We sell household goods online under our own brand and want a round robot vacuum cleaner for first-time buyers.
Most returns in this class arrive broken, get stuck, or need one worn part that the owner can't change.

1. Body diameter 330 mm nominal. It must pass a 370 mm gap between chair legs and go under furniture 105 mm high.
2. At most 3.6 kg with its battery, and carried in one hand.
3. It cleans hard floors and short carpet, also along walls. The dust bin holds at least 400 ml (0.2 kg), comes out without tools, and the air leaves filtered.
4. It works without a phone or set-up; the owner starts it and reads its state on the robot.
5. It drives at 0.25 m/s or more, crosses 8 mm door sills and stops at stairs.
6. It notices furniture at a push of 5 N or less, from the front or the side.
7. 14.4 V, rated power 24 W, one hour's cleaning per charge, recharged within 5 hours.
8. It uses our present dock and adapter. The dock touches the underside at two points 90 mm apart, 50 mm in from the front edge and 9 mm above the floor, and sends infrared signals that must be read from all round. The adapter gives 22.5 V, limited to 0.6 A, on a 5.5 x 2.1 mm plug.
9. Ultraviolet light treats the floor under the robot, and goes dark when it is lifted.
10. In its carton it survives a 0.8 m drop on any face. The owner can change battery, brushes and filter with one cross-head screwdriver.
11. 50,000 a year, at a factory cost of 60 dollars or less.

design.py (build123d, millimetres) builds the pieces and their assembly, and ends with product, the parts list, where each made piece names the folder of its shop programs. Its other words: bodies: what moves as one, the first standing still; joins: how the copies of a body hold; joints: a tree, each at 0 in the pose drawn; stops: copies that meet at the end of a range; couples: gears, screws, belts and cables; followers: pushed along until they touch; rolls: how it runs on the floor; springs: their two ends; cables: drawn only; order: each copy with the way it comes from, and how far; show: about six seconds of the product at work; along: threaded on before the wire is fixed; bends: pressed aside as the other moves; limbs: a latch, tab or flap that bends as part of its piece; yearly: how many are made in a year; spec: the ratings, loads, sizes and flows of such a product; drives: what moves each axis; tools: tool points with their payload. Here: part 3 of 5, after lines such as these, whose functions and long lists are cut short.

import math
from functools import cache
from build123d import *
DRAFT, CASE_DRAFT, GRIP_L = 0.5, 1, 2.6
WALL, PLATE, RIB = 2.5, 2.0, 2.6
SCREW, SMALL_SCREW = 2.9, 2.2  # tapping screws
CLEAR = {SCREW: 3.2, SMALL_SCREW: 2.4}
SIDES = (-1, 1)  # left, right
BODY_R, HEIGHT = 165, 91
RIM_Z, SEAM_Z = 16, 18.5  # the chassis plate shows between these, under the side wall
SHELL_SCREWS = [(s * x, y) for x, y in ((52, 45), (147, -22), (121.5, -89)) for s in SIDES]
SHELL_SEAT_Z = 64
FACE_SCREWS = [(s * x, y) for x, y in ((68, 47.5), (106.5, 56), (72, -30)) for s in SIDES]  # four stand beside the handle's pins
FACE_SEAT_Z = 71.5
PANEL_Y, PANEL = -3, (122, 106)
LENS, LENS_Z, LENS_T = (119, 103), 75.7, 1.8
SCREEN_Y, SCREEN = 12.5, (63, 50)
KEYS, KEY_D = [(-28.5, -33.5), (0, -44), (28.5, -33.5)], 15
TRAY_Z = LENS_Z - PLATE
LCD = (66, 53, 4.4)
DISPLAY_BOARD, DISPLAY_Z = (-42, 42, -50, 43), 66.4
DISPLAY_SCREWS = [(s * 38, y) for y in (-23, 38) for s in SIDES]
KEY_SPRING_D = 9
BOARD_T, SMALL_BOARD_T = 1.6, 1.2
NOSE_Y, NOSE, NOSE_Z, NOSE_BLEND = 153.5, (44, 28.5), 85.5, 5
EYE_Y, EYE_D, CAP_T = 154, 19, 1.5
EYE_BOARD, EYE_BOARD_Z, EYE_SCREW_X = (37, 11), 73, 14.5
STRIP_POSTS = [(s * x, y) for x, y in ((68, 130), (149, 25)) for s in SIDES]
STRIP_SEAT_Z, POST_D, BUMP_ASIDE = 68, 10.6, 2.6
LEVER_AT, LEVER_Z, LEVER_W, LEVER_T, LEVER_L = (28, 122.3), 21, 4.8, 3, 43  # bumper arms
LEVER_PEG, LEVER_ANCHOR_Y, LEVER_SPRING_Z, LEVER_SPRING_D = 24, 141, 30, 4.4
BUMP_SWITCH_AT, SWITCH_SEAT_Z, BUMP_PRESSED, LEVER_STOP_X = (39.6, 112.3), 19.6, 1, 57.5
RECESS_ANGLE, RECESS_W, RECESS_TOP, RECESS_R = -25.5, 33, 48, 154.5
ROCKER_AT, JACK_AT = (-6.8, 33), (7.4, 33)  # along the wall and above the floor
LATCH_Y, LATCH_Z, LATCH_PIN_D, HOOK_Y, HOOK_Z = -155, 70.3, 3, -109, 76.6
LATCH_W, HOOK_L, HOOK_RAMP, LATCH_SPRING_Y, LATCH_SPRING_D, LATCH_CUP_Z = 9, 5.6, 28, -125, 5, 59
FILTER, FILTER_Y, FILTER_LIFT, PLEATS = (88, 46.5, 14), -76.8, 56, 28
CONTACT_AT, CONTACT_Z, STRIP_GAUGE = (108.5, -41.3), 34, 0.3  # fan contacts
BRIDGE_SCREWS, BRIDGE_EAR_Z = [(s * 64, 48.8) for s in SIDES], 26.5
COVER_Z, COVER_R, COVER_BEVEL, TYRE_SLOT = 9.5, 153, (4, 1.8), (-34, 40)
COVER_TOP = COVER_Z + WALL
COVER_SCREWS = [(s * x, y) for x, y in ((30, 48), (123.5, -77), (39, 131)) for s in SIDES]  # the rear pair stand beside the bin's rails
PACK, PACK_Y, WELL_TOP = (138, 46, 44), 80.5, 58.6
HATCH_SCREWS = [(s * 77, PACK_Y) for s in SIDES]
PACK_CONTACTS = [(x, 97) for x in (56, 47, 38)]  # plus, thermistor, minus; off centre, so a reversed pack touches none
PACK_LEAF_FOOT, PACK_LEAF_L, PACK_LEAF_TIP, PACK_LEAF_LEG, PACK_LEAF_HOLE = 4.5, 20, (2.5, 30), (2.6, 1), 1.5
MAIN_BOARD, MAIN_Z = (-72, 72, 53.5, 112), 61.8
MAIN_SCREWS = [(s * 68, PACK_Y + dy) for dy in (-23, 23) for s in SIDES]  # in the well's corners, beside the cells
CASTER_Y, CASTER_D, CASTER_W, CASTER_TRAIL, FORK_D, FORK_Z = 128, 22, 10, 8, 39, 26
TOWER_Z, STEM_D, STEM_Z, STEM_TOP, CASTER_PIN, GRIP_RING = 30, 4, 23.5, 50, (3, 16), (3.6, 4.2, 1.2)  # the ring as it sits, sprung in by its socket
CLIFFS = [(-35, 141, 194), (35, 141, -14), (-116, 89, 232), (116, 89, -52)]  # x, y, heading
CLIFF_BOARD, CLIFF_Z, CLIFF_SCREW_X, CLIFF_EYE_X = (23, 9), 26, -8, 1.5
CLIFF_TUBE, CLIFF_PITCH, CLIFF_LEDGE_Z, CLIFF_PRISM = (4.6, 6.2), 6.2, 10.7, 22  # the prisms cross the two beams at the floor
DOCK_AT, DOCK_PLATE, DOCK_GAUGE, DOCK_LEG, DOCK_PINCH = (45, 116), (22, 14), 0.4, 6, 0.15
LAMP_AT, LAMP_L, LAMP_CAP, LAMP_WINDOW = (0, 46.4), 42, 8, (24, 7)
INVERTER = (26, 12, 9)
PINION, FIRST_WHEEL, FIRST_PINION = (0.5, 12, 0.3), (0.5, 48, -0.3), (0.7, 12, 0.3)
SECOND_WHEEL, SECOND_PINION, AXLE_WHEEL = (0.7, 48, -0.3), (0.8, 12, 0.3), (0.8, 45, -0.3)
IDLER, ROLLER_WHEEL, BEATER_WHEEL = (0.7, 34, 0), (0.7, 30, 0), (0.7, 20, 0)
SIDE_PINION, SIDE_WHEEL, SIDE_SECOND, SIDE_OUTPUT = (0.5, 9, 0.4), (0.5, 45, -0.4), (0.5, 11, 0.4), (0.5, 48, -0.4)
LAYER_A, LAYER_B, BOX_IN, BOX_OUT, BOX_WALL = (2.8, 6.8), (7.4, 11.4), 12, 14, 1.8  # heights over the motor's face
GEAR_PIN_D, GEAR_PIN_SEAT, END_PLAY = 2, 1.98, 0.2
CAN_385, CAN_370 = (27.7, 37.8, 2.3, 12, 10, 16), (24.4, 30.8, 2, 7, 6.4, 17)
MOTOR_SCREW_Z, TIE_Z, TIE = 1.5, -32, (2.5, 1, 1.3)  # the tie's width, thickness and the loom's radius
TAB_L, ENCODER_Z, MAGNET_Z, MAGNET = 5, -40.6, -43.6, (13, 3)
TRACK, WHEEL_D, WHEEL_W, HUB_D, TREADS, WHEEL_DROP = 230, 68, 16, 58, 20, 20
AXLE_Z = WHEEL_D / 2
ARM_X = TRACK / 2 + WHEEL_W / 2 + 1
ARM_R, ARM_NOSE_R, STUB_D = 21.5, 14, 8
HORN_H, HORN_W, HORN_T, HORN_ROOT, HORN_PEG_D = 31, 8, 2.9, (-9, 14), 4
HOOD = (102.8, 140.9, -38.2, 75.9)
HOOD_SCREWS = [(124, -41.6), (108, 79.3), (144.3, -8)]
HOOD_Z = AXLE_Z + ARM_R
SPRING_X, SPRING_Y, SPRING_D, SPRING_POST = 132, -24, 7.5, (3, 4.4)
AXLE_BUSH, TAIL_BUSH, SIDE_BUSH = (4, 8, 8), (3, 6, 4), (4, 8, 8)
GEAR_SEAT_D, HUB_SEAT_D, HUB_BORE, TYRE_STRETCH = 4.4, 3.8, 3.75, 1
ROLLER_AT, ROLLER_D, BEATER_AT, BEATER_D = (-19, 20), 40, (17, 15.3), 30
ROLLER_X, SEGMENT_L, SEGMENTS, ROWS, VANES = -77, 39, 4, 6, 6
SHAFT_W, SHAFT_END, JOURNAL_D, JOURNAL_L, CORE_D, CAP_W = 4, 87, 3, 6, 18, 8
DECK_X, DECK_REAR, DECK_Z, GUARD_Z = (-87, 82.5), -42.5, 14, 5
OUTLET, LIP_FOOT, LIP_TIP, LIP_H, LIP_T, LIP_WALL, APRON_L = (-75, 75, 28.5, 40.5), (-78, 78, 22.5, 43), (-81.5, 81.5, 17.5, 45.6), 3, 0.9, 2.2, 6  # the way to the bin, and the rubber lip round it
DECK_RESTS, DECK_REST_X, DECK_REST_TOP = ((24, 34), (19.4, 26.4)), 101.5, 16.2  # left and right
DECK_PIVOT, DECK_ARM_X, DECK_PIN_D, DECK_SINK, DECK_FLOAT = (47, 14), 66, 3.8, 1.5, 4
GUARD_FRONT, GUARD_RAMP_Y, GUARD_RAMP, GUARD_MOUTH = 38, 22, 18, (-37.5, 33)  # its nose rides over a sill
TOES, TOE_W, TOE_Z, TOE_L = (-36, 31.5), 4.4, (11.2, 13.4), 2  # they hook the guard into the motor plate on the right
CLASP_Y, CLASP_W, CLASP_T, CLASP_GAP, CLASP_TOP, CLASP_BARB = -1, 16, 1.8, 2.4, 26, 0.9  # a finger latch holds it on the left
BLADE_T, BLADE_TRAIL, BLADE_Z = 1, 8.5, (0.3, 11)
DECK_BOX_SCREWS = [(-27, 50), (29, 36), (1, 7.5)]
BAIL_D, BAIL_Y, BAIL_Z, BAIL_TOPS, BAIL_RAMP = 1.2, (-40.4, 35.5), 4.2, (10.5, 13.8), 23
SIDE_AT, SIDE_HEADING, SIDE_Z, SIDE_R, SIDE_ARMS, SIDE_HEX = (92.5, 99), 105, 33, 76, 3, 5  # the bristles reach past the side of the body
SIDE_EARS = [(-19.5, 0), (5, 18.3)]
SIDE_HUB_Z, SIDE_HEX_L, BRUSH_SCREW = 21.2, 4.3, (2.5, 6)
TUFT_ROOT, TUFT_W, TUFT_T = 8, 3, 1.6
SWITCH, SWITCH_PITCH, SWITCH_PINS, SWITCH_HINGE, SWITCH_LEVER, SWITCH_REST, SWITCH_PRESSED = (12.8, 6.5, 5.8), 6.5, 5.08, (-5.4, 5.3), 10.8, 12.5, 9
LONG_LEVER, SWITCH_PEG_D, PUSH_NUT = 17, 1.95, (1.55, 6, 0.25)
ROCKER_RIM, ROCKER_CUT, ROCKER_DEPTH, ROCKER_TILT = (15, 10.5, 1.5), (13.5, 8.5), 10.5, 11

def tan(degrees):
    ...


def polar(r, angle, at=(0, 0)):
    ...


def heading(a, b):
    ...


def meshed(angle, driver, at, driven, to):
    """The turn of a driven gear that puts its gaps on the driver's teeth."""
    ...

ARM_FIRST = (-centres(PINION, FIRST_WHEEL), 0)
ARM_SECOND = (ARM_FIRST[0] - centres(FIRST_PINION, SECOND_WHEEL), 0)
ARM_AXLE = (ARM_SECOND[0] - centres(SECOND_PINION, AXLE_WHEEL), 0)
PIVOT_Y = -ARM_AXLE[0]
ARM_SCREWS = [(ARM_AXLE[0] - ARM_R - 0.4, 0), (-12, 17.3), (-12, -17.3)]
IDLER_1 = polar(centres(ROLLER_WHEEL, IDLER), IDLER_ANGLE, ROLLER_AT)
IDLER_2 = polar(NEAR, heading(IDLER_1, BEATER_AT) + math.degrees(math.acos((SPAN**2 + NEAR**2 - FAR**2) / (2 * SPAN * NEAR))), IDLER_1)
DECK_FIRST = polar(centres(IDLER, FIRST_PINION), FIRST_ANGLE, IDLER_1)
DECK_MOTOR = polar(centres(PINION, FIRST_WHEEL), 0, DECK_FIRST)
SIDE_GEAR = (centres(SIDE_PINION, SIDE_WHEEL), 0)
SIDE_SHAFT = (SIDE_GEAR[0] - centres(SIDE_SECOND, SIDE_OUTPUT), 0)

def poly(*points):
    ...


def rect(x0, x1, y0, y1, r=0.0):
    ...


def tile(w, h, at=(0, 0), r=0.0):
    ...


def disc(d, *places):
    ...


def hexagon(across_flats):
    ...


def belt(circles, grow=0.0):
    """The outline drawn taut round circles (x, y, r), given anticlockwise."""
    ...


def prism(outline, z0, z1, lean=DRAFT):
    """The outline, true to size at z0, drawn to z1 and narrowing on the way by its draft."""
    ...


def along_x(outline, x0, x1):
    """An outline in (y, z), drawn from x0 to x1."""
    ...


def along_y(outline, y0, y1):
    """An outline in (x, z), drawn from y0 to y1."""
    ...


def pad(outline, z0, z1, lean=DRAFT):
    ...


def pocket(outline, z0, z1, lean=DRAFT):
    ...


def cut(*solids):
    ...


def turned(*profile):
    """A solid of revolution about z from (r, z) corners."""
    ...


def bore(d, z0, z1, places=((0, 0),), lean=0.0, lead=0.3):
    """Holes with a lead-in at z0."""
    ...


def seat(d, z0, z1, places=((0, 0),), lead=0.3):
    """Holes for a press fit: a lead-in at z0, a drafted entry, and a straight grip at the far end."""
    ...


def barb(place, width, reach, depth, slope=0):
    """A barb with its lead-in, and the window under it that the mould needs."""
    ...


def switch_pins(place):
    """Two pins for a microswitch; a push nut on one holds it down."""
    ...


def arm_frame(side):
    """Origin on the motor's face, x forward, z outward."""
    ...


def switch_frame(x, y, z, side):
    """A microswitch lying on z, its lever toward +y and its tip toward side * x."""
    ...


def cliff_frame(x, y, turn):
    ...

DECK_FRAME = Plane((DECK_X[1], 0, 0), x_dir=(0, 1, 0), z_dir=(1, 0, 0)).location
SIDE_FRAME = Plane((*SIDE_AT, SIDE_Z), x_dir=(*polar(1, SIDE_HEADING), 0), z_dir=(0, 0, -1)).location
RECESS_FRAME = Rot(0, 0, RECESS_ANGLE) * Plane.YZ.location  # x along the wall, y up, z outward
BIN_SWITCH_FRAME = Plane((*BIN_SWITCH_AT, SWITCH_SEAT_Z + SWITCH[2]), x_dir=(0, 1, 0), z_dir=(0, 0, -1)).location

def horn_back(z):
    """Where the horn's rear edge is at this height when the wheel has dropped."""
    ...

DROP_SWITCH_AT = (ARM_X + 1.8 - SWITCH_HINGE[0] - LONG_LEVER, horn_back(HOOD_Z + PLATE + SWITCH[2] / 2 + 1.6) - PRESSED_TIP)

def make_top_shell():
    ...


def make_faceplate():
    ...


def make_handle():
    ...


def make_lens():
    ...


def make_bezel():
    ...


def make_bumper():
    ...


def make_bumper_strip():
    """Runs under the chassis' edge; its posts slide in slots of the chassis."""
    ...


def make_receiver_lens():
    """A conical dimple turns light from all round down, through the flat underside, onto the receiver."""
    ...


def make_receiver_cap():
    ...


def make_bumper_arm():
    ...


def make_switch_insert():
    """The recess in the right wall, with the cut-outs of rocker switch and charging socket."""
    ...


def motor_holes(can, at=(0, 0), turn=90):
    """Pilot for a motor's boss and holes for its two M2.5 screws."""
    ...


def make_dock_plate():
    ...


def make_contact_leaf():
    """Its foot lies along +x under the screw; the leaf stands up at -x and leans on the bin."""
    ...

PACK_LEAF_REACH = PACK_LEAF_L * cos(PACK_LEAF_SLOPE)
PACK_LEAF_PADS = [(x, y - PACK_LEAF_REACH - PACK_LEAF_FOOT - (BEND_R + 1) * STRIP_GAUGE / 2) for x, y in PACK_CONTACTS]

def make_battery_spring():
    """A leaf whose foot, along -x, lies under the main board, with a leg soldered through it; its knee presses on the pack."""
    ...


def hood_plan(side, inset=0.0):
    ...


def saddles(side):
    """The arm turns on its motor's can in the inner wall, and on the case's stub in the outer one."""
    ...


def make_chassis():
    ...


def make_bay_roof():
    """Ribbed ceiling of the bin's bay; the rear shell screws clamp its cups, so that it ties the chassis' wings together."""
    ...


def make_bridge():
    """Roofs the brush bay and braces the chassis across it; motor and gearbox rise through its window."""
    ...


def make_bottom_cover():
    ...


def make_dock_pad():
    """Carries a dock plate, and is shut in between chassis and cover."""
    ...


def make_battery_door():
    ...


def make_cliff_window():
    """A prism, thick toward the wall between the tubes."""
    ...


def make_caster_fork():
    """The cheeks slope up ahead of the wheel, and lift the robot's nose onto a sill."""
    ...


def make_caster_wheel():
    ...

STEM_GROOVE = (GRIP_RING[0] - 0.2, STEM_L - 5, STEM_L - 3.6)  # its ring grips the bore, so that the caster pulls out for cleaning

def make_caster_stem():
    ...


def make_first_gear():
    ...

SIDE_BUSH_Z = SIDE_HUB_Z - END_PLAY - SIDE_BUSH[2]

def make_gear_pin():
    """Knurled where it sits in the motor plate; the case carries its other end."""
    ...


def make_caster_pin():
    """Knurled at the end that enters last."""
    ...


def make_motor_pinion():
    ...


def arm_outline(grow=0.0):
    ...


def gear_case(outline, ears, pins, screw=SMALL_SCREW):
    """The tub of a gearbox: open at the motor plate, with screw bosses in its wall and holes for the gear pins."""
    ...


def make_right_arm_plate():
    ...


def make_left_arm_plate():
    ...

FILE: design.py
def make_arm_case():
    stub_end, mouth = HOOD[1] - ARM_X + 0.4, BOX_OUT - TAIL_BUSH[2]
    with BuildPart() as case:
        gear_case(arm_outline, ARM_SCREWS, [ARM_FIRST, ARM_SECOND])
        pad(disc(STUB_D), BOX_OUT, stub_end, 0)
        pocket(disc(4.4), BOX_IN, stub_end - 1.5)
        pad(disc(TAIL_BUSH[1] + 3.2, ARM_AXLE), BOX_IN, mouth, 3)
        seat(TAIL_BUSH[1] - 0.06, mouth, BOX_OUT, [ARM_AXLE])
    return case.part


WHEEL_IN, WHEEL_OUT = -1 - WHEEL_W, -1  # the wheel's faces over the motor's face
HUB_END, TYRE_GRIP = PLATE - AXLE_BUSH[2] - END_PLAY, WHEEL_IN + 1.2 + GRIP_L
AXLE_STEPS = [(HUB_SEAT_D, WHEEL_IN, HUB_END), (AXLE_BUSH[0] - 0.06, HUB_END + 0.2, PLATE + 0.1), (GEAR_SEAT_D, PLATE + 0.5, BOX_OUT - TAIL_BUSH[2] - 1), (TAIL_BUSH[0] - 0.06, BOX_OUT - TAIL_BUSH[2] - 0.2, BOX_OUT - 0.4)]
AXLE_PROFILE = [(0, WHEEL_IN - 0.3), (HUB_SEAT_D / 2 - 0.3, WHEEL_IN - 0.3), *[(d / 2, z) for d, *ends in AXLE_STEPS for z in ends], (TAIL_BUSH[0] / 2 - 0.35, BOX_OUT - 0.1), (0, BOX_OUT - 0.1)]


def make_axle():
    """Knurled under the hub and under the gear."""
    with BuildPart() as axle:
        add(turned(*AXLE_PROFILE))
    return axle.part


def tyre_seat(fit=0.0):
    """The rim, with the keys that drive the tyre."""
    with BuildSketch() as outline:
        Circle((HUB_D - fit) / 2)
        with PolarLocations(HUB_D / 2, 10):
            Rectangle(2, 3)
    return outline.sketch


def make_wheel_hub():
    web = WHEEL_IN + PLATE
    with BuildPart() as hub:
        pad(disc(HUB_D + 3), WHEEL_IN, WHEEL_IN + 1.2, 2)
        pad(tyre_seat(), WHEEL_IN + 1.2, TYRE_GRIP, 0)
        pad(tyre_seat(), TYRE_GRIP, WHEEL_OUT, CASE_DRAFT)
        pocket(disc(HUB_D - 4.4), WHEEL_OUT, web, CASE_DRAFT)
        pad(disc(HUB_SEAT_D + 4.8), web, HUB_END, CASE_DRAFT)
        add([Rot(0, 0, 60 * k) * prism(rect(3.5, HUB_D / 2 - 1, -0.8, 0.8), web, HUB_END - 1, CASE_DRAFT) for k in range(6)])
        bore(HUB_BORE, HUB_END, WHEEL_IN)
    return hub.part


def make_tyre():
    """Two rows of staggered tread blocks; it is stretched onto the hub."""
    middle = (WHEEL_IN + WHEEL_OUT) / 2
    with BuildPart() as tyre:
        pad(disc(WHEEL_D), WHEEL_IN, WHEEL_OUT, 0)
        pocket(tyre_seat(TYRE_STRETCH), WHEEL_IN + 1.2, TYRE_GRIP, 0)
        pocket(tyre_seat(TYRE_STRETCH), TYRE_GRIP, WHEEL_OUT, CASE_DRAFT)
        pocket(disc(HUB_D + 3.1), WHEEL_IN, WHEEL_IN + 1.2, 0)
        for phase, face in ((0.25, WHEEL_IN), (0.75, WHEEL_OUT)):
            with BuildSketch(Plane.XY.offset(middle)):
                with PolarLocations(WHEEL_D / 2, TREADS, 360 / TREADS * phase):
                    Rectangle(3.2, 3.6)
            extrude(amount=face - middle, mode=Mode.SUBTRACT)
    return tyre.part


def horn_slot(side):
    """The horn meets its rear end when the wheel has dropped."""
    return rect(side * (ARM_X - 0.2), side * (SPRING_X + 4.1), horn_back(HOOD_Z + PLATE) - 0.02, PIVOT_Y + HORN_W / 2 + 0.5)


def post_barb(side):
    z = AXLE_Z + HORN_H + 1.2
    return Plane((side * SPRING_X, SPRING_Y - SPRING_POST[1] / 2 + 0.15, z), x_dir=(0, -1, 0)).location, PLATE, 1.2, z - HOOD_Z

def wheel_hood(side):
    x0, x1, y0, y1 = HOOD
    with BuildPart() as hood:
        for inset, mode in ((0, Mode.ADD), (WALL, Mode.SUBTRACT)):
            low = prism(hood_plan(side, inset), AXLE_Z, HOOD_Z + (0 if inset else PLATE))
            tall = prism(rect(side * (x0 + inset), side * (ARM_X + WALL + 0.4 - inset), 2 * y0, -2 * y0), AXLE_Z, HEIGHT) & along_x(disc(-2 * (y0 + inset + 0.4), (0, AXLE_Z)), -BODY_R, BODY_R)
            if not inset:
                pad(disc(8, *[(side * x, y) for x, y in HOOD_SCREWS]), AXLE_Z, AXLE_Z + PLATE, 0)
            add([low, tall & prism(rect(-BODY_R, BODY_R, y0 + 4, -y0 - 4), AXLE_Z, HEIGHT, 0)], mode=mode)
        cut(*saddles(side))
        pocket(horn_slot(side), HOOD_Z, HOOD_Z + PLATE, 0)
        pocket(disc(CLEAR[SCREW], *[(side * x, y) for x, y in HOOD_SCREWS]), AXLE_Z, AXLE_Z + PLATE, 0)
        # The spring's post: a gusset takes the pull, a barb keeps the hook on
        post, under = tile(*SPRING_POST, (side * SPRING_X, SPRING_Y), 0.4), AXLE_Z + HORN_H - SPRING_D / 2 - 0.3
        pad(post, HOOD_Z + 1, AXLE_Z + HORN_H + 4.4)
        gusset = poly((SPRING_Y, HOOD_Z + 1), (SPRING_Y + 20, HOOD_Z + 1), (SPRING_Y + 8, under), (SPRING_Y, under))
        add(along_x(gusset, -BODY_R, BODY_R) & prism(tile(PLATE, 2 * BODY_R, (side * SPRING_X, 0)), HOOD_Z, HEIGHT))
        barb(*post_barb(side))
        switch_pins(Pos(side * DROP_SWITCH_AT[0], DROP_SWITCH_AT[1], HOOD_Z + PLATE))
    return hood.part


def make_right_hood():
    return wheel_hood(1)


def make_left_hood():
    return wheel_hood(-1)


# ======== Brush deck
def tunnel(grow=0.0, rear=DECK_REAR, foot=DECK_Z):
    """Section of the room round both rollers."""
    big, small = ROLLER_D / 2 + 1.5 + grow, BEATER_D / 2 + 1.5 + grow
    way = heading(BEATER_AT, ROLLER_AT) - math.degrees(math.acos((small - big) / math.dist(ROLLER_AT, BEATER_AT)))
    front, top = polar(small, 2, BEATER_AT), polar(big, 90, ROLLER_AT)
    with BuildSketch() as outline:
        with BuildLine():
            Polyline(top, (rear, top[1]), (rear, foot), (front[0] + (front[1] - foot) * tan(2), foot), front)
            CenterArc(BEATER_AT, small, 2, way - 2)
            Line(polar(small, way, BEATER_AT), polar(big, way, ROLLER_AT))
            CenterArc(ROLLER_AT, big, way, 90 - way)
        make_face()
    return outline.sketch


def deck_room():
    return along_x(tunnel(0, DECK_REAR - 2, DECK_Z - 1), -BODY_R, BODY_R) & prism(rect(DECK_X[0] + RIB, DECK_X[1] - RIB, DECK_REAR + PLATE + 0.1, BODY_R), DECK_Z - 1, HEIGHT)


def deck_outlet():
    """The roller throws the dirt back through this window into the bin."""
    return along_y(rect(*OUTLET, 3), DECK_REAR - 1, DECK_REAR + PLATE + 1) - deck_room()


def end_slots():
    """Open below: for the rollers' end caps on the left, and their shafts on the right."""
    slots = []
    for y, z in (ROLLER_AT, BEATER_AT):
        for half, x0, x1 in ((CAP_W / 2 + 0.05, DECK_X[0] - 1, DECK_X[0] + RIB + 1), (SHAFT_W - 0.4, DECK_X[1] - RIB - 1, DECK_X[1])):
            slots.append(along_x(poly((y + half + 0.15, DECK_Z - 1), (y + half, z + half), (y - half, z + half), (y - half - 0.15, DECK_Z - 1)), x0, x1))
    return slots


def deck_screw_holes():
    return [along_x(disc(CLEAR[SMALL_SCREW], place), DECK_X[1] - RIB - 0.6, DECK_X[1] + 1) for place in DECK_BOX_SCREWS[:2]]


def rest_foot(y):
    """Underside of a lug whose rear edge, at y, meets the bottom cover when the deck has sunk."""
    return COVER_TOP + (DECK_PIVOT[0] - y) * tan(DECK_SINK)


CLASP_FACE = DECK_X[0] - 0.3 - 2 * CLASP_T - CLASP_GAP
CLASP_BEND = (CLASP_FACE + CLASP_T + CLASP_GAP / 2, CLASP_TOP - CLASP_T - CLASP_GAP / 2)
KEEPER = (CLASP_FACE - 2.4, CLASP_FACE - 0.2, DECK_Z - 3)  # the bar that the guard's latch hangs on, and its underside


def make_deck():
    left, right = DECK_X
    with BuildPart() as deck:
        add(along_x(tunnel(PLATE, DECK_REAR), left - 1, right) & prism(rect(left, right + 9, -BODY_R, BODY_R), DECK_Z, HEIGHT))
        for y, z in DECK_BOX_SCREWS[:2]:  # ears for the gearbox
            pad(rect(right - RIB, right + 9, y - 3.6, y + 3.6) & rect(left, right + 9, -BODY_R, BEATER_AT[0] + BEATER_D / 2 + 1), DECK_Z + 2, z + 3.6)
        pocket(rect(right, right + 10, -BODY_R, BODY_R), DECK_Z, HEIGHT, 0)
        for s in SIDES:  # pivot arms, and the cheeks of the keeper
            x = s * DECK_ARM_X
            pad(rect(x - 4.3, x + 4.3, BEATER_AT[0] + BEATER_D / 2 + 2, DECK_PIVOT[0]), DECK_Z - 1.3, DECK_Z + 1.3, 0)
            add(along_x(disc(DECK_PIN_D, DECK_PIVOT), x - 8, x + 8))
            cheek = (CLASP_Y + s * (CLASP_W / 2 + 0.3), CLASP_Y + s * (CLASP_W / 2 + 0.3 + WALL))
            pad(rect(KEEPER[0], left + 1, *cheek), DECK_Z, DECK_Z + 6)
        pad(rect(*KEEPER[:2], CLASP_Y - CLASP_W / 2 - 0.3 - WALL, CLASP_Y + CLASP_W / 2 + 0.3 + WALL), DECK_Z, KEEPER[2])
        for z in (rest_foot(DECK_RESTS[0][0]), DECK_REST_TOP):
            pad(rect(-DECK_REST_X, left + RIB, *DECK_RESTS[0]), DECK_Z, z, CASE_DRAFT)
        cut(deck_room(), *end_slots(), *deck_screw_holes())
        cut(deck_outlet())
    return deck.part


def make_mouth_lip():
    """Glued round the deck's outlet; it flares against the bin's front, where suction holds it, and its apron lies over the sill."""
    def grown(box, by):
        return rect(box[0] - by, box[1] + by, box[2] - by, box[3] + by, 4 + by)

    share = LIP_T / LIP_H
    root = [a + (b - a) * share for a, b in zip(LIP_FOOT, LIP_TIP)]
    with BuildPart() as lip:
        loft([grown(LIP_FOOT, 0), Pos(0, 0, LIP_H) * grown(LIP_TIP, 0)])
        loft([Pos(0, 0, LIP_T) * grown(root, -LIP_WALL), Pos(0, 0, LIP_H) * grown(LIP_TIP, -LIP_WALL)], mode=Mode.SUBTRACT)
        pocket(grown(LIP_TIP, 1) - grown(LIP_TIP, -LIP_WALL / 2), 0, LIP_H, 0)  # a blunt rim
        pocket(rect(*OUTLET, 3), 0, LIP_T, 0)
        pad(rect(OUTLET[0], OUTLET[1], OUTLET[2] - 1.4, OUTLET[2] - 0.3), LIP_T, APRON_L, CASE_DRAFT)
    return lip.part


DECK_CIRCLES = [(*BEATER_AT, 10.3), (*DECK_MOTOR, 13.4), (*DECK_FIRST, 15), (*IDLER_1, 15.2), (*ROLLER_AT, 13.8)]
DECK_PINS = [IDLER_1, IDLER_2, DECK_FIRST]


def deck_outline(grow=0.0):
    return belt(DECK_CIRCLES, grow)


def deck_ears():
    """From the case's wall out to each screw."""
    return Sketch() + [belt([(*p, 2.7), (*polar(5, heading(p, IDLER_1), p), 2.7)]) for p in DECK_BOX_SCREWS]


def make_deck_plate():
    with BuildPart() as plate:
        lugs = [rect(at[0], y + s * (TOE_W / 2 + 2.2), TOE_Z[0] - 1.8, TOE_Z[1] + 3.6, 1.5) for s, y, at in zip(SIDES, TOES, (ROLLER_AT, BEATER_AT))]  # eyes for the guard's toes
        pad(deck_outline() + deck_ears() + lugs, 0, PLATE, 0)
        pocket(Sketch() + [rect(y - TOE_W / 2 - 0.2, y + TOE_W / 2 + 0.2, TOE_Z[0] - 0.05, TOE_Z[1] + 0.5) for y in TOES], 0, PLATE, 0)
        pad(disc(5.6, IDLER_1, IDLER_2), PLATE, LAYER_B[0] - END_PLAY)
        pad(disc(12.6, ROLLER_AT, BEATER_AT), PLATE, LAYER_B[0] - END_PLAY)
        bore(9.1, LAYER_B[0] - END_PLAY, 0, [ROLLER_AT, BEATER_AT], DRAFT)
        bore(GEAR_PIN_SEAT, LAYER_B[0] - END_PLAY, 0, DECK_PINS[:2])
        bore(GEAR_PIN_SEAT, PLATE, 0, DECK_PINS[2:])
        pocket(disc(CLEAR[SMALL_SCREW], *DECK_BOX_SCREWS), 0, PLATE, 0)
        motor_holes(CAN_385, DECK_MOTOR)
    return plate.part


def make_deck_case():
    with BuildPart() as case:
        gear_case(deck_outline, DECK_BOX_SCREWS, DECK_PINS)
        bore(3.6, BOX_IN, BOX_OUT, [ROLLER_AT, BEATER_AT])
        pocket(disc(CAN_385[2] + 1, DECK_MOTOR), BOX_IN, BOX_IN + 0.8, 0)
        pad(rect(*DECK_RESTS[1], rest_foot(DECK_RESTS[1][0]), DECK_REST_TOP), BOX_OUT, DECK_REST_X - DECK_X[1])
    return case.part


BAIL_X = [ROLLER_X + SEGMENT_L * k for k in range(1, SEGMENTS)]
ROLLER_L = SEGMENT_L * SEGMENTS
CAP_END = DECK_X[0] - 2


def under_guard(lift=0.0):
    """All that lies under the guard's sole and the ramp of its nose."""
    knee, far = (GUARD_RAMP_Y - lift * tan(GUARD_RAMP / 2), GUARD_Z + lift), GUARD_FRONT + 6
    return along_x(poly((DECK_REAR - 6, 0), (far, 0), (far, knee[1] + (far - knee[0]) * tan(GUARD_RAMP)), knee, (DECK_REAR - 6, knee[1])), -BODY_R, BODY_R)


def clasp_gap():
    """The room between the legs of the latch, wider at the foot."""
    return along_y(belt([(*CLASP_BEND, CLASP_GAP / 2 - 0.1), (CLASP_BEND[0], 0, CLASP_GAP / 2 + 0.12)]), CLASP_Y - CLASP_W / 2 - 0.5, CLASP_Y + CLASP_W / 2 + 0.5)


def toe_cores():
    return [prism(rect(DECK_X[1] - 0.3, DECK_X[1] + TOE_L + 0.5, y - TOE_W / 2 - 0.2, y + TOE_W / 2 + 0.2), TOE_Z[0], GUARD_Z, -DRAFT) for y in TOES]


CLASP = (Plane((CLASP_FACE, CLASP_Y, DECK_Z + 0.05), x_dir=(-1, 0, 0)).location, CLASP_W - 4, CLASP_BARB, DECK_Z + 0.05 - GUARD_Z)
BAIL_KNEE = (BAIL_Y[1] - GUARD_RAMP_Y) * tan(BAIL_RAMP)


def bail_grooves():
    """They sink the bails' noses into the ramp."""
    (y0, y1), z = (GUARD_MOUTH[1] - 2, BAIL_Y[1] + 0.8), BAIL_Z + BAIL_KNEE
    return [along_x(poly((y0, 0), (y1, 0), (y1, z + 1.6), (y0, z + 0.4)), x - BAIL_D / 2 - 0.1, x + BAIL_D / 2 + 0.1) for x in BAIL_X]


def make_roller_guard():
    left, right = DECK_X
    top, screw_y = GUARD_Z + PLATE, DECK_BOX_SCREWS[2][0]
    with BuildPart() as guard:
        pad(rect(left, right - 0.1, DECK_REAR, GUARD_FRONT), GUARD_Z, DECK_Z)
        cut(prism(rect(left + WALL, right - WALL - 0.1, DECK_REAR + PLATE, BEATER_AT[0] + BEATER_D / 2 + 1.6), DECK_Z, GUARD_Z) - under_guard(PLATE))
        pocket(rect(ROLLER_X - 2, ROLLER_X + ROLLER_L + 0.6, *GUARD_MOUTH, 2), GUARD_Z, DECK_Z, -DRAFT)
        add(along_x(poly((DECK_REAR + 1, top), (GUARD_MOUTH[0], top), (DECK_REAR + PLATE, DECK_Z), (DECK_REAR + 1, DECK_Z)), left + 1, right - 1))  # no ledge for dirt behind the roller
        pad(rect(5 - DECK_ARM_X, DECK_ARM_X - 5, GUARD_FRONT - 1.7, GUARD_FRONT - 0.1), DECK_Z, DECK_Z + 3.4)  # stiffens the front rail
        pad(disc(3.8, *[(x, BAIL_Y[0]) for x in BAIL_X]), GUARD_Z, BAIL_TOPS[0] + 1, CASE_DRAFT)
        pad(rect(right - 4.6, right - 1, screw_y - 6, screw_y + 6), GUARD_Z, DECK_Z)  # the right rail steps round the gearbox's screw
        pocket(rect(right - 2.1, right + 1, screw_y - 2.6, screw_y + 5), GUARD_Z, DECK_Z, -DRAFT)
        for y, z in (ROLLER_AT, BEATER_AT):  # a shelf under each end cap, and a lug behind it
            pad(rect(CAP_END - 2, left + 1, y - 3.5, y + 3.5), GUARD_Z, top, 0)
            pad(rect(CAP_END - 2, CAP_END - 0.1, y - 3.5, y + 3.5), top, z + 2)
        pad(rect(left + 0.2, left + WALL, ROLLER_AT[0] - 3.5, ROLLER_AT[0] + 3.5), DECK_Z, ROLLER_AT[1] - CAP_W / 2 - 0.05, 0)
        pocket(tile(8, CAP_W + 0.3, (left + 2, BEATER_AT[0])), DECK_Z + 1, BEATER_AT[1] - CAP_W / 2 - 0.05)
        for (y, z), r in ((ROLLER_AT, CORE_D / 2), (BEATER_AT, 5.5)):  # room for the rollers' hubs while the toes go in
            pocket(tile(8, 2 * r - 1, (right, y)), DECK_Z + 1, z - r - 0.1)
        pocket(rect(left - 4, left + 4, DECK_RESTS[0][0] - 0.3, DECK_RESTS[0][1] + 0.3), DECK_Z + 1, COVER_TOP - 0.2)
        for s in SIDES:
            pocket(tile(9.2, 12, (s * DECK_ARM_X, GUARD_FRONT)), DECK_Z + 1, DECK_Z - 1.5)
        for y in TOES:
            pad(rect(right - 1, right + TOE_L, y - TOE_W / 2, y + TOE_W / 2), *TOE_Z, 8)
        # The latch: a U whose outer leg a finger presses in
        legs = belt([(*CLASP_BEND, CLASP_T + CLASP_GAP / 2 - 0.1), (CLASP_BEND[0], 0, CLASP_T + CLASP_GAP / 2 + 0.12)])
        add(along_y(legs + rect(left - 1, left + 1, GUARD_Z, DECK_Z), -BODY_R, BODY_R) & prism(tile(2 * BODY_R, CLASP_W, (0, CLASP_Y)), GUARD_Z, HEIGHT))
        barb(*CLASP)
        cut(clasp_gap(), under_guard(), *toe_cores())
        cut(*bail_grooves())
        bore(BAIL_D + 0.13, GUARD_Z, BAIL_TOPS[0], [(x, BAIL_Y[0]) for x in BAIL_X], 0.8, lead=0.2)
        pocket(disc(BAIL_D + 0.06, *[(x, BAIL_Y[1]) for x in BAIL_X]), GUARD_Z, DECK_Z, 0)
    return guard.part


def blade_section():
    """Across the squeegee: a back that is glued to the guard, and a blade that trails just off the floor."""
    low, high = BLADE_Z
    back = DECK_REAR + (high - GUARD_Z) * tan(DRAFT)
    return [(DECK_REAR, GUARD_Z), (back, high), (DECK_REAR - 1.4, high), (DECK_REAR - 1.4, GUARD_Z + 0.2), (DECK_REAR - BLADE_TRAIL, low + BLADE_T), (DECK_REAR - BLADE_TRAIL, low), (DECK_REAR - 0.9, GUARD_Z - 0.8)]


def make_squeegee():
    """Shuts the gap behind the rollers, so that the air is drawn in over the floor ahead."""
    with BuildPart() as squeegee:
        add(along_x(poly(*blade_section()), *DECK_X))
    return squeegee.part


BAIL_R = 1.5
BAIL_PATH = [(BAIL_Y[0], BAIL_TOPS[0]), (BAIL_Y[0], BAIL_Z), (GUARD_RAMP_Y, BAIL_Z), (BAIL_Y[1], BAIL_Z + BAIL_KNEE), (BAIL_Y[1], BAIL_TOPS[1])]


def make_bail():
    with BuildPart() as bail:
        with BuildLine(Plane.YZ) as path:
            FilletPolyline(*BAIL_PATH, radius=BAIL_R)
        with BuildSketch(Plane((0, *BAIL_PATH[0]))):
            Circle(BAIL_D / 2)
        sweep(path=path.line)
    return bail.part


SHAFT_L = SHAFT_END - ROLLER_X + 0.4


def make_roller_shaft():
    with BuildPart() as shaft:
        pad(tile(SHAFT_W, SHAFT_W), 0, SHAFT_L, 0)
        pad(disc(JOURNAL_D - 0.05), 0, -JOURNAL_L, 0)
        chamfer(shaft.edges().sort_by(Axis.Z)[0], 0.3)
    return shaft.part


def dovetail(fit=0.0):
    """The back of a bristle strip, on +x."""
    r = CORE_D / 2
    return poly((r - 3, 1.9 - fit), (r, 1.5 - fit), (r, fit - 1.5), (r - 3, fit - 1.9))


def core_section():
    with BuildSketch() as section:
        Circle(CORE_D / 2)
        Rectangle(SHAFT_W - 0.04, SHAFT_W - 0.04, mode=Mode.SUBTRACT)
        with Locations(*[Rot(0, 0, 360 * k / ROWS) for k in range(ROWS)]):
            add(dovetail(0.02), mode=Mode.SUBTRACT)
    return section.sketch


def make_roller_core():
    with BuildPart() as core:
        extrude(core_section(), ROLLER_L)
    return core.part


def make_beater_segment():
    with BuildPart() as segment:
        pad(disc(11), 0, SEGMENT_L, 0)
        with BuildSketch(Plane.XY.offset(1.8)):
            with PolarLocations(BEATER_D / 4 + 2, VANES):
                RectangleRounded(BEATER_D / 2 - 4, 1.8, 0.6)
        extrude(amount=SEGMENT_L - 3.6)
        pocket(tile(SHAFT_W - 0.1, SHAFT_W - 0.1), 0, SEGMENT_L, 0)
    return segment.part


def make_end_cap():
    """Bearing of a roller's free end; its flange keeps hair out."""
    length = ROLLER_X - 0.4 - CAP_END
    with BuildPart() as cap:
        pad(disc(15), 0, 1.2, 0)
        pad(tile(CAP_W, CAP_W, r=1.5), 1.2, length)
        bore(JOURNAL_D + 0.2, 0, length - 2, lean=DRAFT)
    return cap.part


# ======== Side brush
def side_outline(grow=0.0):
    return belt([(*SIDE_GEAR, 14), (*SIDE_SHAFT, 14.7)], grow)


def side_ears():
    return side_outline() + [belt([(*p, 3.4), (*polar(6, heading(p, (5, 0)), p), 3.4)]) for p in SIDE_EARS]


def make_side_plate():
    with BuildPart() as plate:
        pad(side_ears(), 0, PLATE, 0)
        bore(GEAR_PIN_SEAT, PLATE, 0, [SIDE_GEAR])
        pocket(disc(CLEAR[SCREW], *SIDE_EARS), 0, PLATE, 0)
        motor_holes(CAN_370)
    return plate.part


def make_side_case():
    end = SIDE_HUB_Z - END_PLAY
    with BuildPart() as case:
        pad(side_ears() - side_outline(-1), PLATE, 2 * PLATE, 2)
        gear_case(side_outline, [], [SIDE_GEAR])
        pad(disc(SIDE_BUSH[1] + 3.8, SIDE_SHAFT), BOX_OUT, end, CASE_DRAFT)
        seat(SIDE_BUSH[1] - 0.06, end, SIDE_BUSH_Z, [SIDE_SHAFT])
        pocket(disc(SIDE_BUSH[1] - 0.06, SIDE_SHAFT), SIDE_BUSH_Z, BOX_IN, -3)
        pocket(disc(CLEAR[SCREW], *SIDE_EARS), PLATE, 2 * PLATE, 0)
    return case.part


BRUSH_WEB = (SIDE_HUB_Z + SIDE_HEX_L, SIDE_HUB_Z + SIDE_HEX_L + 1.7)
BRUSH_ARM = 24


def make_brush_hub():
    """The hexagon takes the torque; the screw, which has a locking patch, only keeps the hub on."""
    with BuildPart() as hub:
        pad(disc(10), BRUSH_WEB[0], SIDE_HUB_Z)
        with BuildSketch(Plane.XY.offset(BRUSH_WEB[0])):
            Circle(10)
            with PolarLocations(BRUSH_ARM / 2, SIDE_ARMS):
                RectangleRounded(BRUSH_ARM, 6.4, 2)
        extrude(amount=BRUSH_WEB[1] - BRUSH_WEB[0])
        cheeks = [Rot(0, 0, 360 * k / SIDE_ARMS) * tile(BRUSH_ARM - TUFT_ROOT - 2, 1.4, ((BRUSH_ARM + TUFT_ROOT) / 2 - 1, s * (TUFT_W / 2 + 0.72))) for k in range(SIDE_ARMS) for s in SIDES]
        pad(Sketch() + cheeks, BRUSH_WEB[1], BRUSH_WEB[1] + TUFT_T)  # each bundle lies in a channel
        pocket(hexagon(SIDE_HEX + 0.1), SIDE_HUB_Z, BRUSH_WEB[0])
        pocket(disc(BRUSH_SCREW[0] + 0.3), *BRUSH_WEB, 0)
    return hub.part


# ======== Circuit boards, bare
def bare_board(outline, thickness, holes=(), d=CLEAR[SMALL_SCREW]):
    with BuildPart() as board:
        extrude(outline, thickness)
        if holes:
            pocket(disc(d, *holes), 0, thickness, 0)
    return board.part


ENCODER_D, ENCODER_BORE, TAB_X = 27, 4, 0.33 * CAN_385[0]
EYE_HOLES = [(s * EYE_SCREW_X, 0) for s in SIDES]


def make_main_board():
    return bare_board(rect(*MAIN_BOARD, 3) - disc(PACK_LEAF_HOLE, *PACK_LEAF_PADS), BOARD_T, MAIN_SCREWS)


def make_display_board():
    return bare_board(rect(*DISPLAY_BOARD, 3), BOARD_T, DISPLAY_SCREWS)


def make_cliff_board():
    x, y = CLIFF_BOARD[0] / 2, CLIFF_BOARD[1] / 2 - 1
    outline = belt([(CLIFF_SCREW_X, 0, x + CLIFF_SCREW_X), (-2, -y, 1), (x - 1, -y, 1), (x - 1, y, 1), (-2, y, 1)])
    return bare_board(outline, SMALL_BOARD_T, [(CLIFF_SCREW_X, 0)])


def make_receiver_board():
    return bare_board(tile(*EYE_BOARD, r=2), SMALL_BOARD_T, EYE_HOLES)


def make_encoder_board():
    return bare_board(disc(ENCODER_D) - disc(ENCODER_BORE), SMALL_BOARD_T, [(0, s * TAB_X) for s in SIDES], 3)


# ======== Bought parts
def tube(inner, outer, length):
    with BuildPart() as part:
        extrude(disc(outer) - disc(inner), length)
    return part.part


def pan_screw(d, length, head, high, point):
    with BuildPart() as screw:
        add(turned((0, high), (head / 3, high), (head / 2, 0.55 * high), (head / 2, 0), (d / 2, 0), (d / 2, point[1] - length), (point[0] / 2, -length), (0, -length)))
        pocket(tile(head / 2, head / 8) + tile(head / 8, head / 2), high, high / 2, 0)
    return screw.part


def make_screw():
    return pan_screw(SCREW, 9.5, 5.5, 2.4, (0.6, 2.3))


def make_deep_screw():
    return pan_screw(SCREW, 13, 5.5, 2.4, (0.6, 2.3))


def make_small_screw():
    return pan_screw(SMALL_SCREW, 6.5, 4.2, 1.8, (0.4, 1.75))


def make_long_screw():
    return pan_screw(SMALL_SCREW, 9.5, 4.2, 1.8, (0.4, 1.75))


def make_motor_screw():
    return pan_screw(2.5, 4, 5, 2.1, (1.9, 0.3))


def make_brush_screw():
    return pan_screw(*BRUSH_SCREW, 5, 2.1, (1.9, 0.3))


def make_cable_tie():
    """Round a wheel motor and the loom that lies on it at +x."""
    width, thick, loom_r = TIE
    r = CAN_385[0] / 2
    bundle = [(0, 0, r), (r + loom_r, 0, loom_r + 0.05)]
    with BuildPart() as tie:
        extrude(belt(bundle, thick) - belt(bundle), width)
        pad(tile(3.6, 5, (r + 2 * loom_r + thick / 2 + 1.8, 0), 1), width / 2 - 2.35, width / 2 + 2.35, 0)
    return tie.part


def make_grip_ring():
    inner, outer, length = GRIP_RING
    with BuildPart() as ring:
        extrude(disc(outer) - disc(inner) - rect(0, outer, -0.5, 0.5), length)
    return ring.part


def motor_can(can, tail=False):
    """Face on z = 0, screws and terminals along y."""
    d, length, shaft, _, boss, pitch = can
    with BuildPart() as motor:
        pad(disc(d), 0, 5.5 - length, 0)
        fillet(motor.faces().sort_by(Axis.Z)[-1].edges(), 0.9)
        pad(disc(d - 1), 5.5 - length, -length, 0)
        pad(disc(boss), 0, 2, 0)
        pad(disc(boss), -length, -length - TAB_L / 2, 0)
        pad(Sketch() + [tile(d / 10, 0.4, (0, s * 0.33 * d)) for s in SIDES], -length, -length - TAB_L, 0)
        pocket(disc(shaft + 0.04), 2, -length - TAB_L if tail else -3, 0)
        pocket(disc(2.5, *[(0, s * pitch / 2) for s in SIDES]), 0, -3, 0)
    return motor.part


def motor_shaft(can, tail=-2.9):
    with BuildPart() as shaft:
        pad(disc(can[2]), tail, can[3], 0)
        chamfer(shaft.edges().group_by(Axis.Z)[-1], 0.2)
    return shaft.part


def make_switch_case():
    length, height, thick = SWITCH
    with BuildPart() as case:
        pad(rect(-length / 2, length / 2, -1.5, height - 1.5), 0, thick, 0)
        chamfer(case.edges().filter_by(Axis.Z), 0.4)
        pocket(disc(2, *[(s * SWITCH_PITCH / 2, 0) for s in SIDES]), 0, thick, 0)
        pocket(tile(2.5, 2.8, (-1.5, 3.6)), thick / 2 - 0.85, thick / 2 + 0.85, 0)
        pocket(disc(1.3, SWITCH_HINGE), thick / 2 - 1.7, thick / 2 + 1.7, 0)
        pad(Sketch() + [rect(x - 0.25, x + 0.25, -5, -1.5) for x in (-SWITCH_PINS, 0, SWITCH_PINS)], thick / 2 - 0.6, thick / 2 + 0.6, 0)
    return case.part


def switch_lever(length):
    """About its hinge, along +x."""
    with BuildPart() as lever:
        extrude(disc(1.2) + rect(0, length, -0.15, 0.15), 1.6, both=True)
    return lever.part


def make_rocker_housing():
    (length, width, rim), (cut_l, cut_w) = ROCKER_RIM, ROCKER_CUT
    with BuildPart() as housing:
        pad(tile(length, width, r=1), 0, rim, 0)
        pad(tile(cut_l - 0.3, cut_w - 0.3), 0, -ROCKER_DEPTH, 0)
        for s in SIDES:
            end = cut_l / 2 - 0.2
            add(along_y(poly((s * end, -0.8), (s * (end + 0.75), -2.4), (s * end, -6.8)), -1.9, 1.9))
        pocket(tile(cut_l - 2.3, cut_w - 1.7), -4, rim, 0)
        cut(along_y(disc(1.3, (0, rim / 2)), 0.4 - cut_w / 2, cut_w / 2 - 0.4))
        pad(tile(0.8, 2.8) + tile(0.8, 2.8, (5, 0)), -ROCKER_DEPTH, -ROCKER_DEPTH - 6, 0)
    return housing.part


def make_rocker():
    r, top = ROCKER_CUT[0] / 2 - 1.3, ROCKER_RIM[2] / 2 + 0.3
    wing = top + r * tan(ROCKER_TILT)
    with BuildPart() as rocker:
        add(along_y(disc(2 * r) & poly((0, top), (r, wing), (r, -2), (-r, -2), (-r, wing)), 1 - ROCKER_CUT[1] / 2, ROCKER_CUT[1] / 2 - 1))
        add(along_y(disc(1.2), 0.45 - ROCKER_CUT[1] / 2, ROCKER_CUT[1] / 2 - 0.45))
    return rocker.part


def make_jack():
    with BuildPart() as jack:
        add(turned((0, -13), (3.25, -13), (3.25, -8), (4, -8), (4, 0), (5, 0), (5, 2), (2.8, 2), (2.8, -7), (1, -7), (1, 1), (0, 1)))
    return jack.part


def make_jack_nut():
    with BuildPart() as nut:
        extrude(hexagon(13) - disc(8), 4)
    return nut.part


def make_battery():
    """Twelve sub-C cells standing in a shrunk sleeve."""
    cell = PACK[1] / 2
    with BuildPart() as pack:
        with BuildSketch():
            with GridLocations(cell, cell, 6, 2):
                Circle(cell / 2)
            RectangleRounded(PACK[0] - 2, PACK[1] - 2, cell / 2)
        extrude(amount=PACK[2] - 0.3)
        pad(Sketch() + [tile(7.4, 7.4, (x, y - PACK_Y)) for x, y in PACK_CONTACTS], PACK[2] - 0.3, PACK[2], 0)
    return pack.part


def block(size):
    with BuildPart() as part:
        extrude(tile(*size[:2]), size[2])
    return part.part


def make_lamp():
    with BuildPart() as lamp:
        add(along_x(disc(5, (0, LAMP_CAP / 2)), 1 - LAMP_L / 2, LAMP_L / 2 - 1))
        pad(Sketch() + [tile(6, LAMP_CAP, (s * (LAMP_L / 2 - 3), 0)) for s in SIDES], 0, LAMP_CAP, 0)
    return lamp.part


def make_filter_pack():
    """Pleated paper, potted all round in a rim that is glued into the frame."""
    w, h, depth = FILTER[0] - 4.04, FILTER[1] - 4.04, FILTER[2] - 1.8
    pleats = [((w - 2) * (k / PLEATS / 2 - 0.5), 0.6 + (depth - 0.6) * (1 - k % 2)) for k in range(2 * PLEATS + 1)]
    with BuildPart() as pack:
        pad(tile(w, h), depth, 0)
        cut(*[along_y(poly(*pleats[k : k + 3]), 1 - h / 2, h / 2 - 1) for k in range(0, 2 * PLEATS, 2)])
    return pack.part


def make_bristle_strip():
    pitch, tip = SEGMENT_L / 3, ROLLER_D / 2 - 0.1
    with BuildPart() as strip:
        pad(dovetail(), 0, ROLLER_L, 0)
        for k in range(3 * SEGMENTS):
            middle = (k + 0.5) * pitch
            add(along_y(poly((CORE_D / 2, middle - 3), (tip, middle - 5), (tip, middle + 5), (CORE_D / 2, middle + 3)), -0.8, 0.8))
    return strip.part


def make_tuft():
    top, floor, half = BRUSH_WEB[1], SIDE_Z - 0.05, TUFT_W / 2
    with BuildPart() as tuft:
        add(along_y(poly((TUFT_ROOT, top), (BRUSH_ARM, top), (SIDE_R - 0.2, floor - 1), (SIDE_R - 0.2, floor), (BRUSH_ARM, top + TUFT_T), (TUFT_ROOT, top + TUFT_T)), -5, 5))
        add(prism(poly((TUFT_ROOT, -half), (BRUSH_ARM, -half), (SIDE_R, -3 * half), (SIDE_R, 3 * half), (BRUSH_ARM, half), (TUFT_ROOT, half)), 0, SIDE_Z, 0), mode=Mode.INTERSECT)
    return tuft.part


# ======== Where the pieces stand
def spun(at, angle=0.0, z=0.0):
    return Pos(*at, z) * Rot(0, 0, angle)


def down(places, z):
    """Screws driven from above."""
    return [Pos(*p, z) for p in places]


def up(places, z):
    """Screws driven from below."""
    return [Pos(*p, z) * Rot(180, 0, 0) for p in places]


def toward(start, way):
    return Plane(start, z_dir=way).location


def point(frame, *at):
    return [round(v, 3) for v in (frame * Pos(*at)).position]


def axis_of(frame):
    return [round(v, 6) for v in frame.z_axis.direction]


def motor_screws(frame, can, at=(0, 0)):
    return [frame * Pos(at[0], at[1] + s * can[5] / 2, MOTOR_SCREW_Z) for s in SIDES]


def lever_frame(frame, pressed):
    return frame * spun(SWITCH_HINGE, SWITCH_REST - pressed, SWITCH[2] / 2)


ARMS = [arm_frame(s) for s in SIDES]
BUMP_SWITCHES = [switch_frame(s * BUMP_SWITCH_AT[0], BUMP_SWITCH_AT[1], SWITCH_SEAT_Z, s) for s in SIDES]
DROP_SWITCHES = [switch_frame(s * DROP_SWITCH_AT[0], DROP_SWITCH_AT[1], HOOD_Z + PLATE, s) for s in SIDES]
CLIFF_FRAMES = [cliff_frame(*c) for c in CLIFFS]
ROCKER_FRAME = RECESS_FRAME * spun(ROCKER_AT, 90, RECESS_R)
JACK_FRAME = RECESS_FRAME * Pos(*JACK_AT, RECESS_R)
CASTER_FRAME = Pos(0, CASTER_Y)
CASTER_HUB = (0, CASTER_Y - CASTER_TRAIL, CASTER_D / 2)
WHEEL_SCREWS = [(s * x, y) for s in SIDES for x, y in HOOD_SCREWS]
CONTACTS = [(s * CONTACT_AT[0], CONTACT_AT[1]) for s in SIDES]
LEVER_PIVOTS = [(s * LEVER_AT[0], LEVER_AT[1]) for s in SIDES]
LCD_Z = TRAY_Z - 1.3 - LCD[2]

# Each gear's turn, so that the teeth mesh
FIRST_TURN = meshed(0, PINION, (0, 0), FIRST_WHEEL, ARM_FIRST)
SECOND_TURN = meshed(FIRST_TURN, FIRST_PINION, ARM_FIRST, SECOND_WHEEL, ARM_SECOND)
AXLE_TURN = meshed(SECOND_TURN, SECOND_PINION, ARM_SECOND, AXLE_WHEEL, ARM_AXLE)
DECK_FIRST_TURN = meshed(0, PINION, DECK_MOTOR, FIRST_WHEEL, DECK_FIRST)
IDLER_1_TURN = meshed(DECK_FIRST_TURN, FIRST_PINION, DECK_FIRST, IDLER, IDLER_1)
IDLER_2_TURN = meshed(IDLER_1_TURN, IDLER, IDLER_1, IDLER, IDLER_2)
ROLLER_TURN = meshed(IDLER_1_TURN, IDLER, IDLER_1, ROLLER_WHEEL, ROLLER_AT) - 360 / ROLLER_WHEEL[1]
BEATER_TURN = meshed(IDLER_2_TURN, IDLER, IDLER_2, BEATER_WHEEL, BEATER_AT)
SIDE_TURN = meshed(0, SIDE_PINION, (0, 0), SIDE_WHEEL, SIDE_GEAR)
BRUSH_TURN = meshed(SIDE_TURN, SIDE_SECOND, SIDE_GEAR, SIDE_OUTPUT, SIDE_SHAFT)
ROLLER_FRAME = DECK_FRAME * spun(ROLLER_AT, ROLLER_TURN, ROLLER_X - DECK_X[1])
BEATER_FRAME = DECK_FRAME * spun(BEATER_AT, BEATER_TURN, ROLLER_X - DECK_X[1])
BRUSH_FRAME = SIDE_FRAME * spun(SIDE_SHAFT, BRUSH_TURN)

# Springs, end to end
WHEEL_SPRINGS = [((s * SPRING_X, SPRING_Y + SPRING_POST[1] / 2 - 0.06, AXLE_Z + HORN_H), (s * SPRING_X, PIVOT_Y - HORN_PEG_D / 2 + 0.02, AXLE_Z + HORN_H)) for s in SIDES]
BUMPER_SPRINGS = [((s * (LEVER_AT[0] + LEVER_PEG), LEVER_ANCHOR_Y - 1.7, LEVER_SPRING_Z), (s * (LEVER_AT[0] + LEVER_PEG), LEVER_AT[1] + 1.45, LEVER_SPRING_Z)) for s in SIDES]
LATCH_SPRING = ((0, LATCH_SPRING_Y, LATCH_CUP_Z), (0, LATCH_SPRING_Y, LATCH_Z - 1))
KEY_SPRING_L = LENS_Z - DISPLAY_Z - BOARD_T
# The hooks of the tension springs reach on round their posts, and span these lengths inside
WHEEL_HOOK_SPAN = 2 * (PIVOT_Y - SPRING_Y) - math.dist(*WHEEL_SPRINGS[0])
BUMPER_HOOK_SPAN = 2 * (LEVER_ANCHOR_Y - LEVER_AT[1]) - math.dist(*BUMPER_SPRINGS[0])
# Wire, outside diameter, active coils, free length (inside the hooks of a tension spring, which is wound open, with no initial tension)
WHEEL_COIL, BUMPER_COIL, LATCH_COIL, KEY_COIL = (0.9, SPRING_D, 44, 58), (0.4, LEVER_SPRING_D, 16, 17), (0.45, LATCH_SPRING_D, 7, 14), (0.4, KEY_SPRING_D, 4, 11)


def coil(size, length):
    return tube(size[1] - 2 * size[0], size[1], length)


def make_wheel_spring():
    return coil(WHEEL_COIL, math.dist(*WHEEL_SPRINGS[0]))


def make_bumper_spring():
    return coil(BUMPER_COIL, math.dist(*BUMPER_SPRINGS[0]))


def make_latch_spring():
    return coil(LATCH_COIL, math.dist(*LATCH_SPRING))


def make_key_spring():
    return coil(KEY_COIL, KEY_SPRING_L)


def each(piece, places):
    return [place * piece for place in places]


if __name__ == "__main__":
    screw, small_screw, long_screw, motor_screw = make_screw(), make_small_screw(), make_long_screw(), make_motor_screw()
    gear_pin, pinion, first_gear = make_gear_pin(), make_motor_pinion(), make_first_gear()
    can, shaft, switch, lever = motor_can(CAN_385), motor_shaft(CAN_385), make_switch_case(), switch_lever(LONG_LEVER)
    assembly = Compound(children=[
        Location() * make_chassis(),  # Chassis-1
        Location() * make_bottom_cover(),  # Bottom cover-1
        Location() * make_battery_door(),  # Battery door-1
        Location() * make_bay_roof(),  # Bay roof-1
        Location() * make_bridge(),  # Bridge-1
        *each(screw, down(BRIDGE_SCREWS, BRIDGE_EAR_Z + WALL)),  # Bridge screw
        Location() * make_top_shell(),  # Top shell-1
        Location() * make_faceplate(),  # Faceplate-1
        Location() * make_handle(),  # Handle-1
        Pos(0, PANEL_Y, LENS_Z) * make_lens(),  # Lens-1
        Pos(0, 0, TRAY_Z) * make_bezel(),  # Bezel-1
        Pos(0, SCREEN_Y, LCD_Z) * block(LCD),  # Display-1
        Pos(0, 0, DISPLAY_Z) * make_display_board(),  # Display board-1
        *each(make_key_spring(), down(KEYS, DISPLAY_Z + BOARD_T)),  # Key spring
        *each(small_screw, up(DISPLAY_SCREWS, DISPLAY_Z)),  # Display screw
        *each(small_screw, up(FACE_SCREWS, FACE_SEAT_Z - 1.6)),  # Faceplate screw
        *each(screw, up(SHELL_SCREWS[:4], SHELL_SEAT_Z - PLATE)),  # Shell screw
        *each(make_deep_screw(), up(SHELL_SCREWS[4:], SHELL_SEAT_Z - 2 * PLATE)),  # Wing screw
        *each(screw, up(COVER_SCREWS, RIM_Z - PLATE)),  # Cover screw
        *each(screw, up(HATCH_SCREWS, RIM_Z - PLATE)),  # Door screw
        Pos(0, PACK_Y, COVER_TOP) * make_battery(),  # Battery-1
        Pos(0, 0, MAIN_Z) * make_main_board(),  # Main board-1
        *each(make_battery_spring(), [Plane((x, y - PACK_LEAF_REACH, MAIN_Z), x_dir=(0, 1, 0), z_dir=(0, 0, -1)).location for x, y in PACK_CONTACTS]),  # Battery spring
        *each(small_screw, down(MAIN_SCREWS, MAIN_Z + BOARD_T)),  # Board screw
        RECESS_FRAME * make_switch_insert(),  # Switch insert-1
        ROCKER_FRAME * make_rocker_housing(),  # Power switch-1
        ROCKER_FRAME * Pos(0, 0, ROCKER_RIM[2] / 2) * Rot(0, -ROCKER_TILT, 0) * make_rocker(),  # Power rocker-1
        JACK_FRAME * make_jack(),  # Charging socket-1
        JACK_FRAME * Pos(0, 0, -5.8) * make_jack_nut(),  # Socket nut-1
        *each(make_cliff_board(), [f * Pos(0, 0, CLIFF_Z + SMALL_BOARD_T) * Rot(180, 0, 0) for f in CLIFF_FRAMES]),  # Cliff board
        *each(small_screw, [f * Pos(CLIFF_SCREW_X, 0, CLIFF_Z + SMALL_BOARD_T) for f in CLIFF_FRAMES]),  # Cliff screw
        *each(make_cliff_window(), [f * spun((CLIFF_EYE_X + s * CLIFF_PITCH / 2, 0), 90 - 90 * s, CLIFF_LEDGE_Z) for f in CLIFF_FRAMES for s in SIDES]),  # Cliff window
        *each(make_dock_plate(), down([(s * DOCK_AT[0], DOCK_AT[1]) for s in SIDES], COVER_Z)),  # Dock plate
        *each(make_dock_pad(), down([(s * DOCK_AT[0], DOCK_AT[1]) for s in SIDES], 0)),  # Dock pad
        Pos(*LAMP_AT, COVER_TOP) * make_lamp(),  # UV lamp-1
        Pos(*LAMP_AT, COVER_TOP) * block((LAMP_WINDOW[0] + 4, LAMP_WINDOW[1] + 4, 1)),  # Lamp window-1
        Pos(*LAMP_AT, COVER_TOP + LAMP_CAP + PLATE) * block(INVERTER),  # Lamp driver-1
        *each(make_contact_leaf(), [spun(p, 90, CONTACT_Z) for p in CONTACTS]),  # Contact leaf
        *each(small_screw, down(CONTACTS, CONTACT_Z + STRIP_GAUGE)),  # Contact screw
        BIN_SWITCH_FRAME * switch,  # Bin switch-1
        lever_frame(BIN_SWITCH_FRAME, SWITCH_PRESSED) * lever,  # Bin switch lever-1
        CASTER_FRAME * make_caster_fork(),  # Caster fork-1
        CASTER_FRAME * Pos(0, 0, STEM_Z) * make_caster_stem(),  # Caster stem-1
        spun((0, CASTER_Y), 90, STEM_Z + STEM_GROOVE[1] + 0.1) * make_grip_ring(),  # Caster clip-1
        toward(CASTER_HUB, (1, 0, 0)) * make_caster_wheel(),  # Caster wheel-1
        toward(CASTER_HUB, (1, 0, 0)) * Pos(0, 0, -CASTER_PIN[1] / 2) * make_caster_pin(),  # Caster pin-1
        Location() * make_bumper(),  # Bumper-1
        Location() * make_bumper_strip(),  # Bumper strip-1
        *each(screw, up(STRIP_POSTS, STRIP_SEAT_Z - PLATE)),  # Strip screw
        Pos(0, EYE_Y) * make_receiver_lens(),  # Receiver lens-1
        Pos(0, EYE_Y, HEIGHT - CAP_T) * make_receiver_cap(),  # Receiver cap-1
        Pos(0, NOSE_Y - 1, EYE_BOARD_Z) * make_receiver_board(),  # Receiver board-1
        *each(small_screw, up([(x, NOSE_Y - 1) for x, _ in EYE_HOLES], EYE_BOARD_Z)),  # Receiver screw
        *each(make_bumper_arm(), [spun(p, 90 - 90 * s, LEVER_Z) for s, p in zip(SIDES, LEVER_PIVOTS)]),  # Bumper arm
        *each(tube(2.7, 8, 0.8), down(LEVER_PIVOTS, LEVER_Z + LEVER_T + 0.2)),  # Arm washer
        *each(small_screw, down(LEVER_PIVOTS, LEVER_Z + LEVER_T + 1)),  # Arm screw
        *each(make_bumper_spring(), [toward(a, (0, -1, 0)) for a, _ in BUMPER_SPRINGS]),  # Bumper spring
        *each(switch, BUMP_SWITCHES),  # Bump switch
        *each(switch_lever(SWITCH_LEVER), [lever_frame(f, BUMP_PRESSED) for f in BUMP_SWITCHES]),  # Bump switch lever
        ARMS[0] * make_left_arm_plate(),  # Left arm plate-1
        ARMS[1] * make_right_arm_plate(),  # Right arm plate-1
        *each(make_arm_case(), ARMS),  # Arm case
        *each(long_screw, [f * p for f in ARMS for p in up(ARM_SCREWS, 0)]),  # Arm case screw
        *each(motor_can(CAN_385, tail=True), ARMS),  # Wheel motor
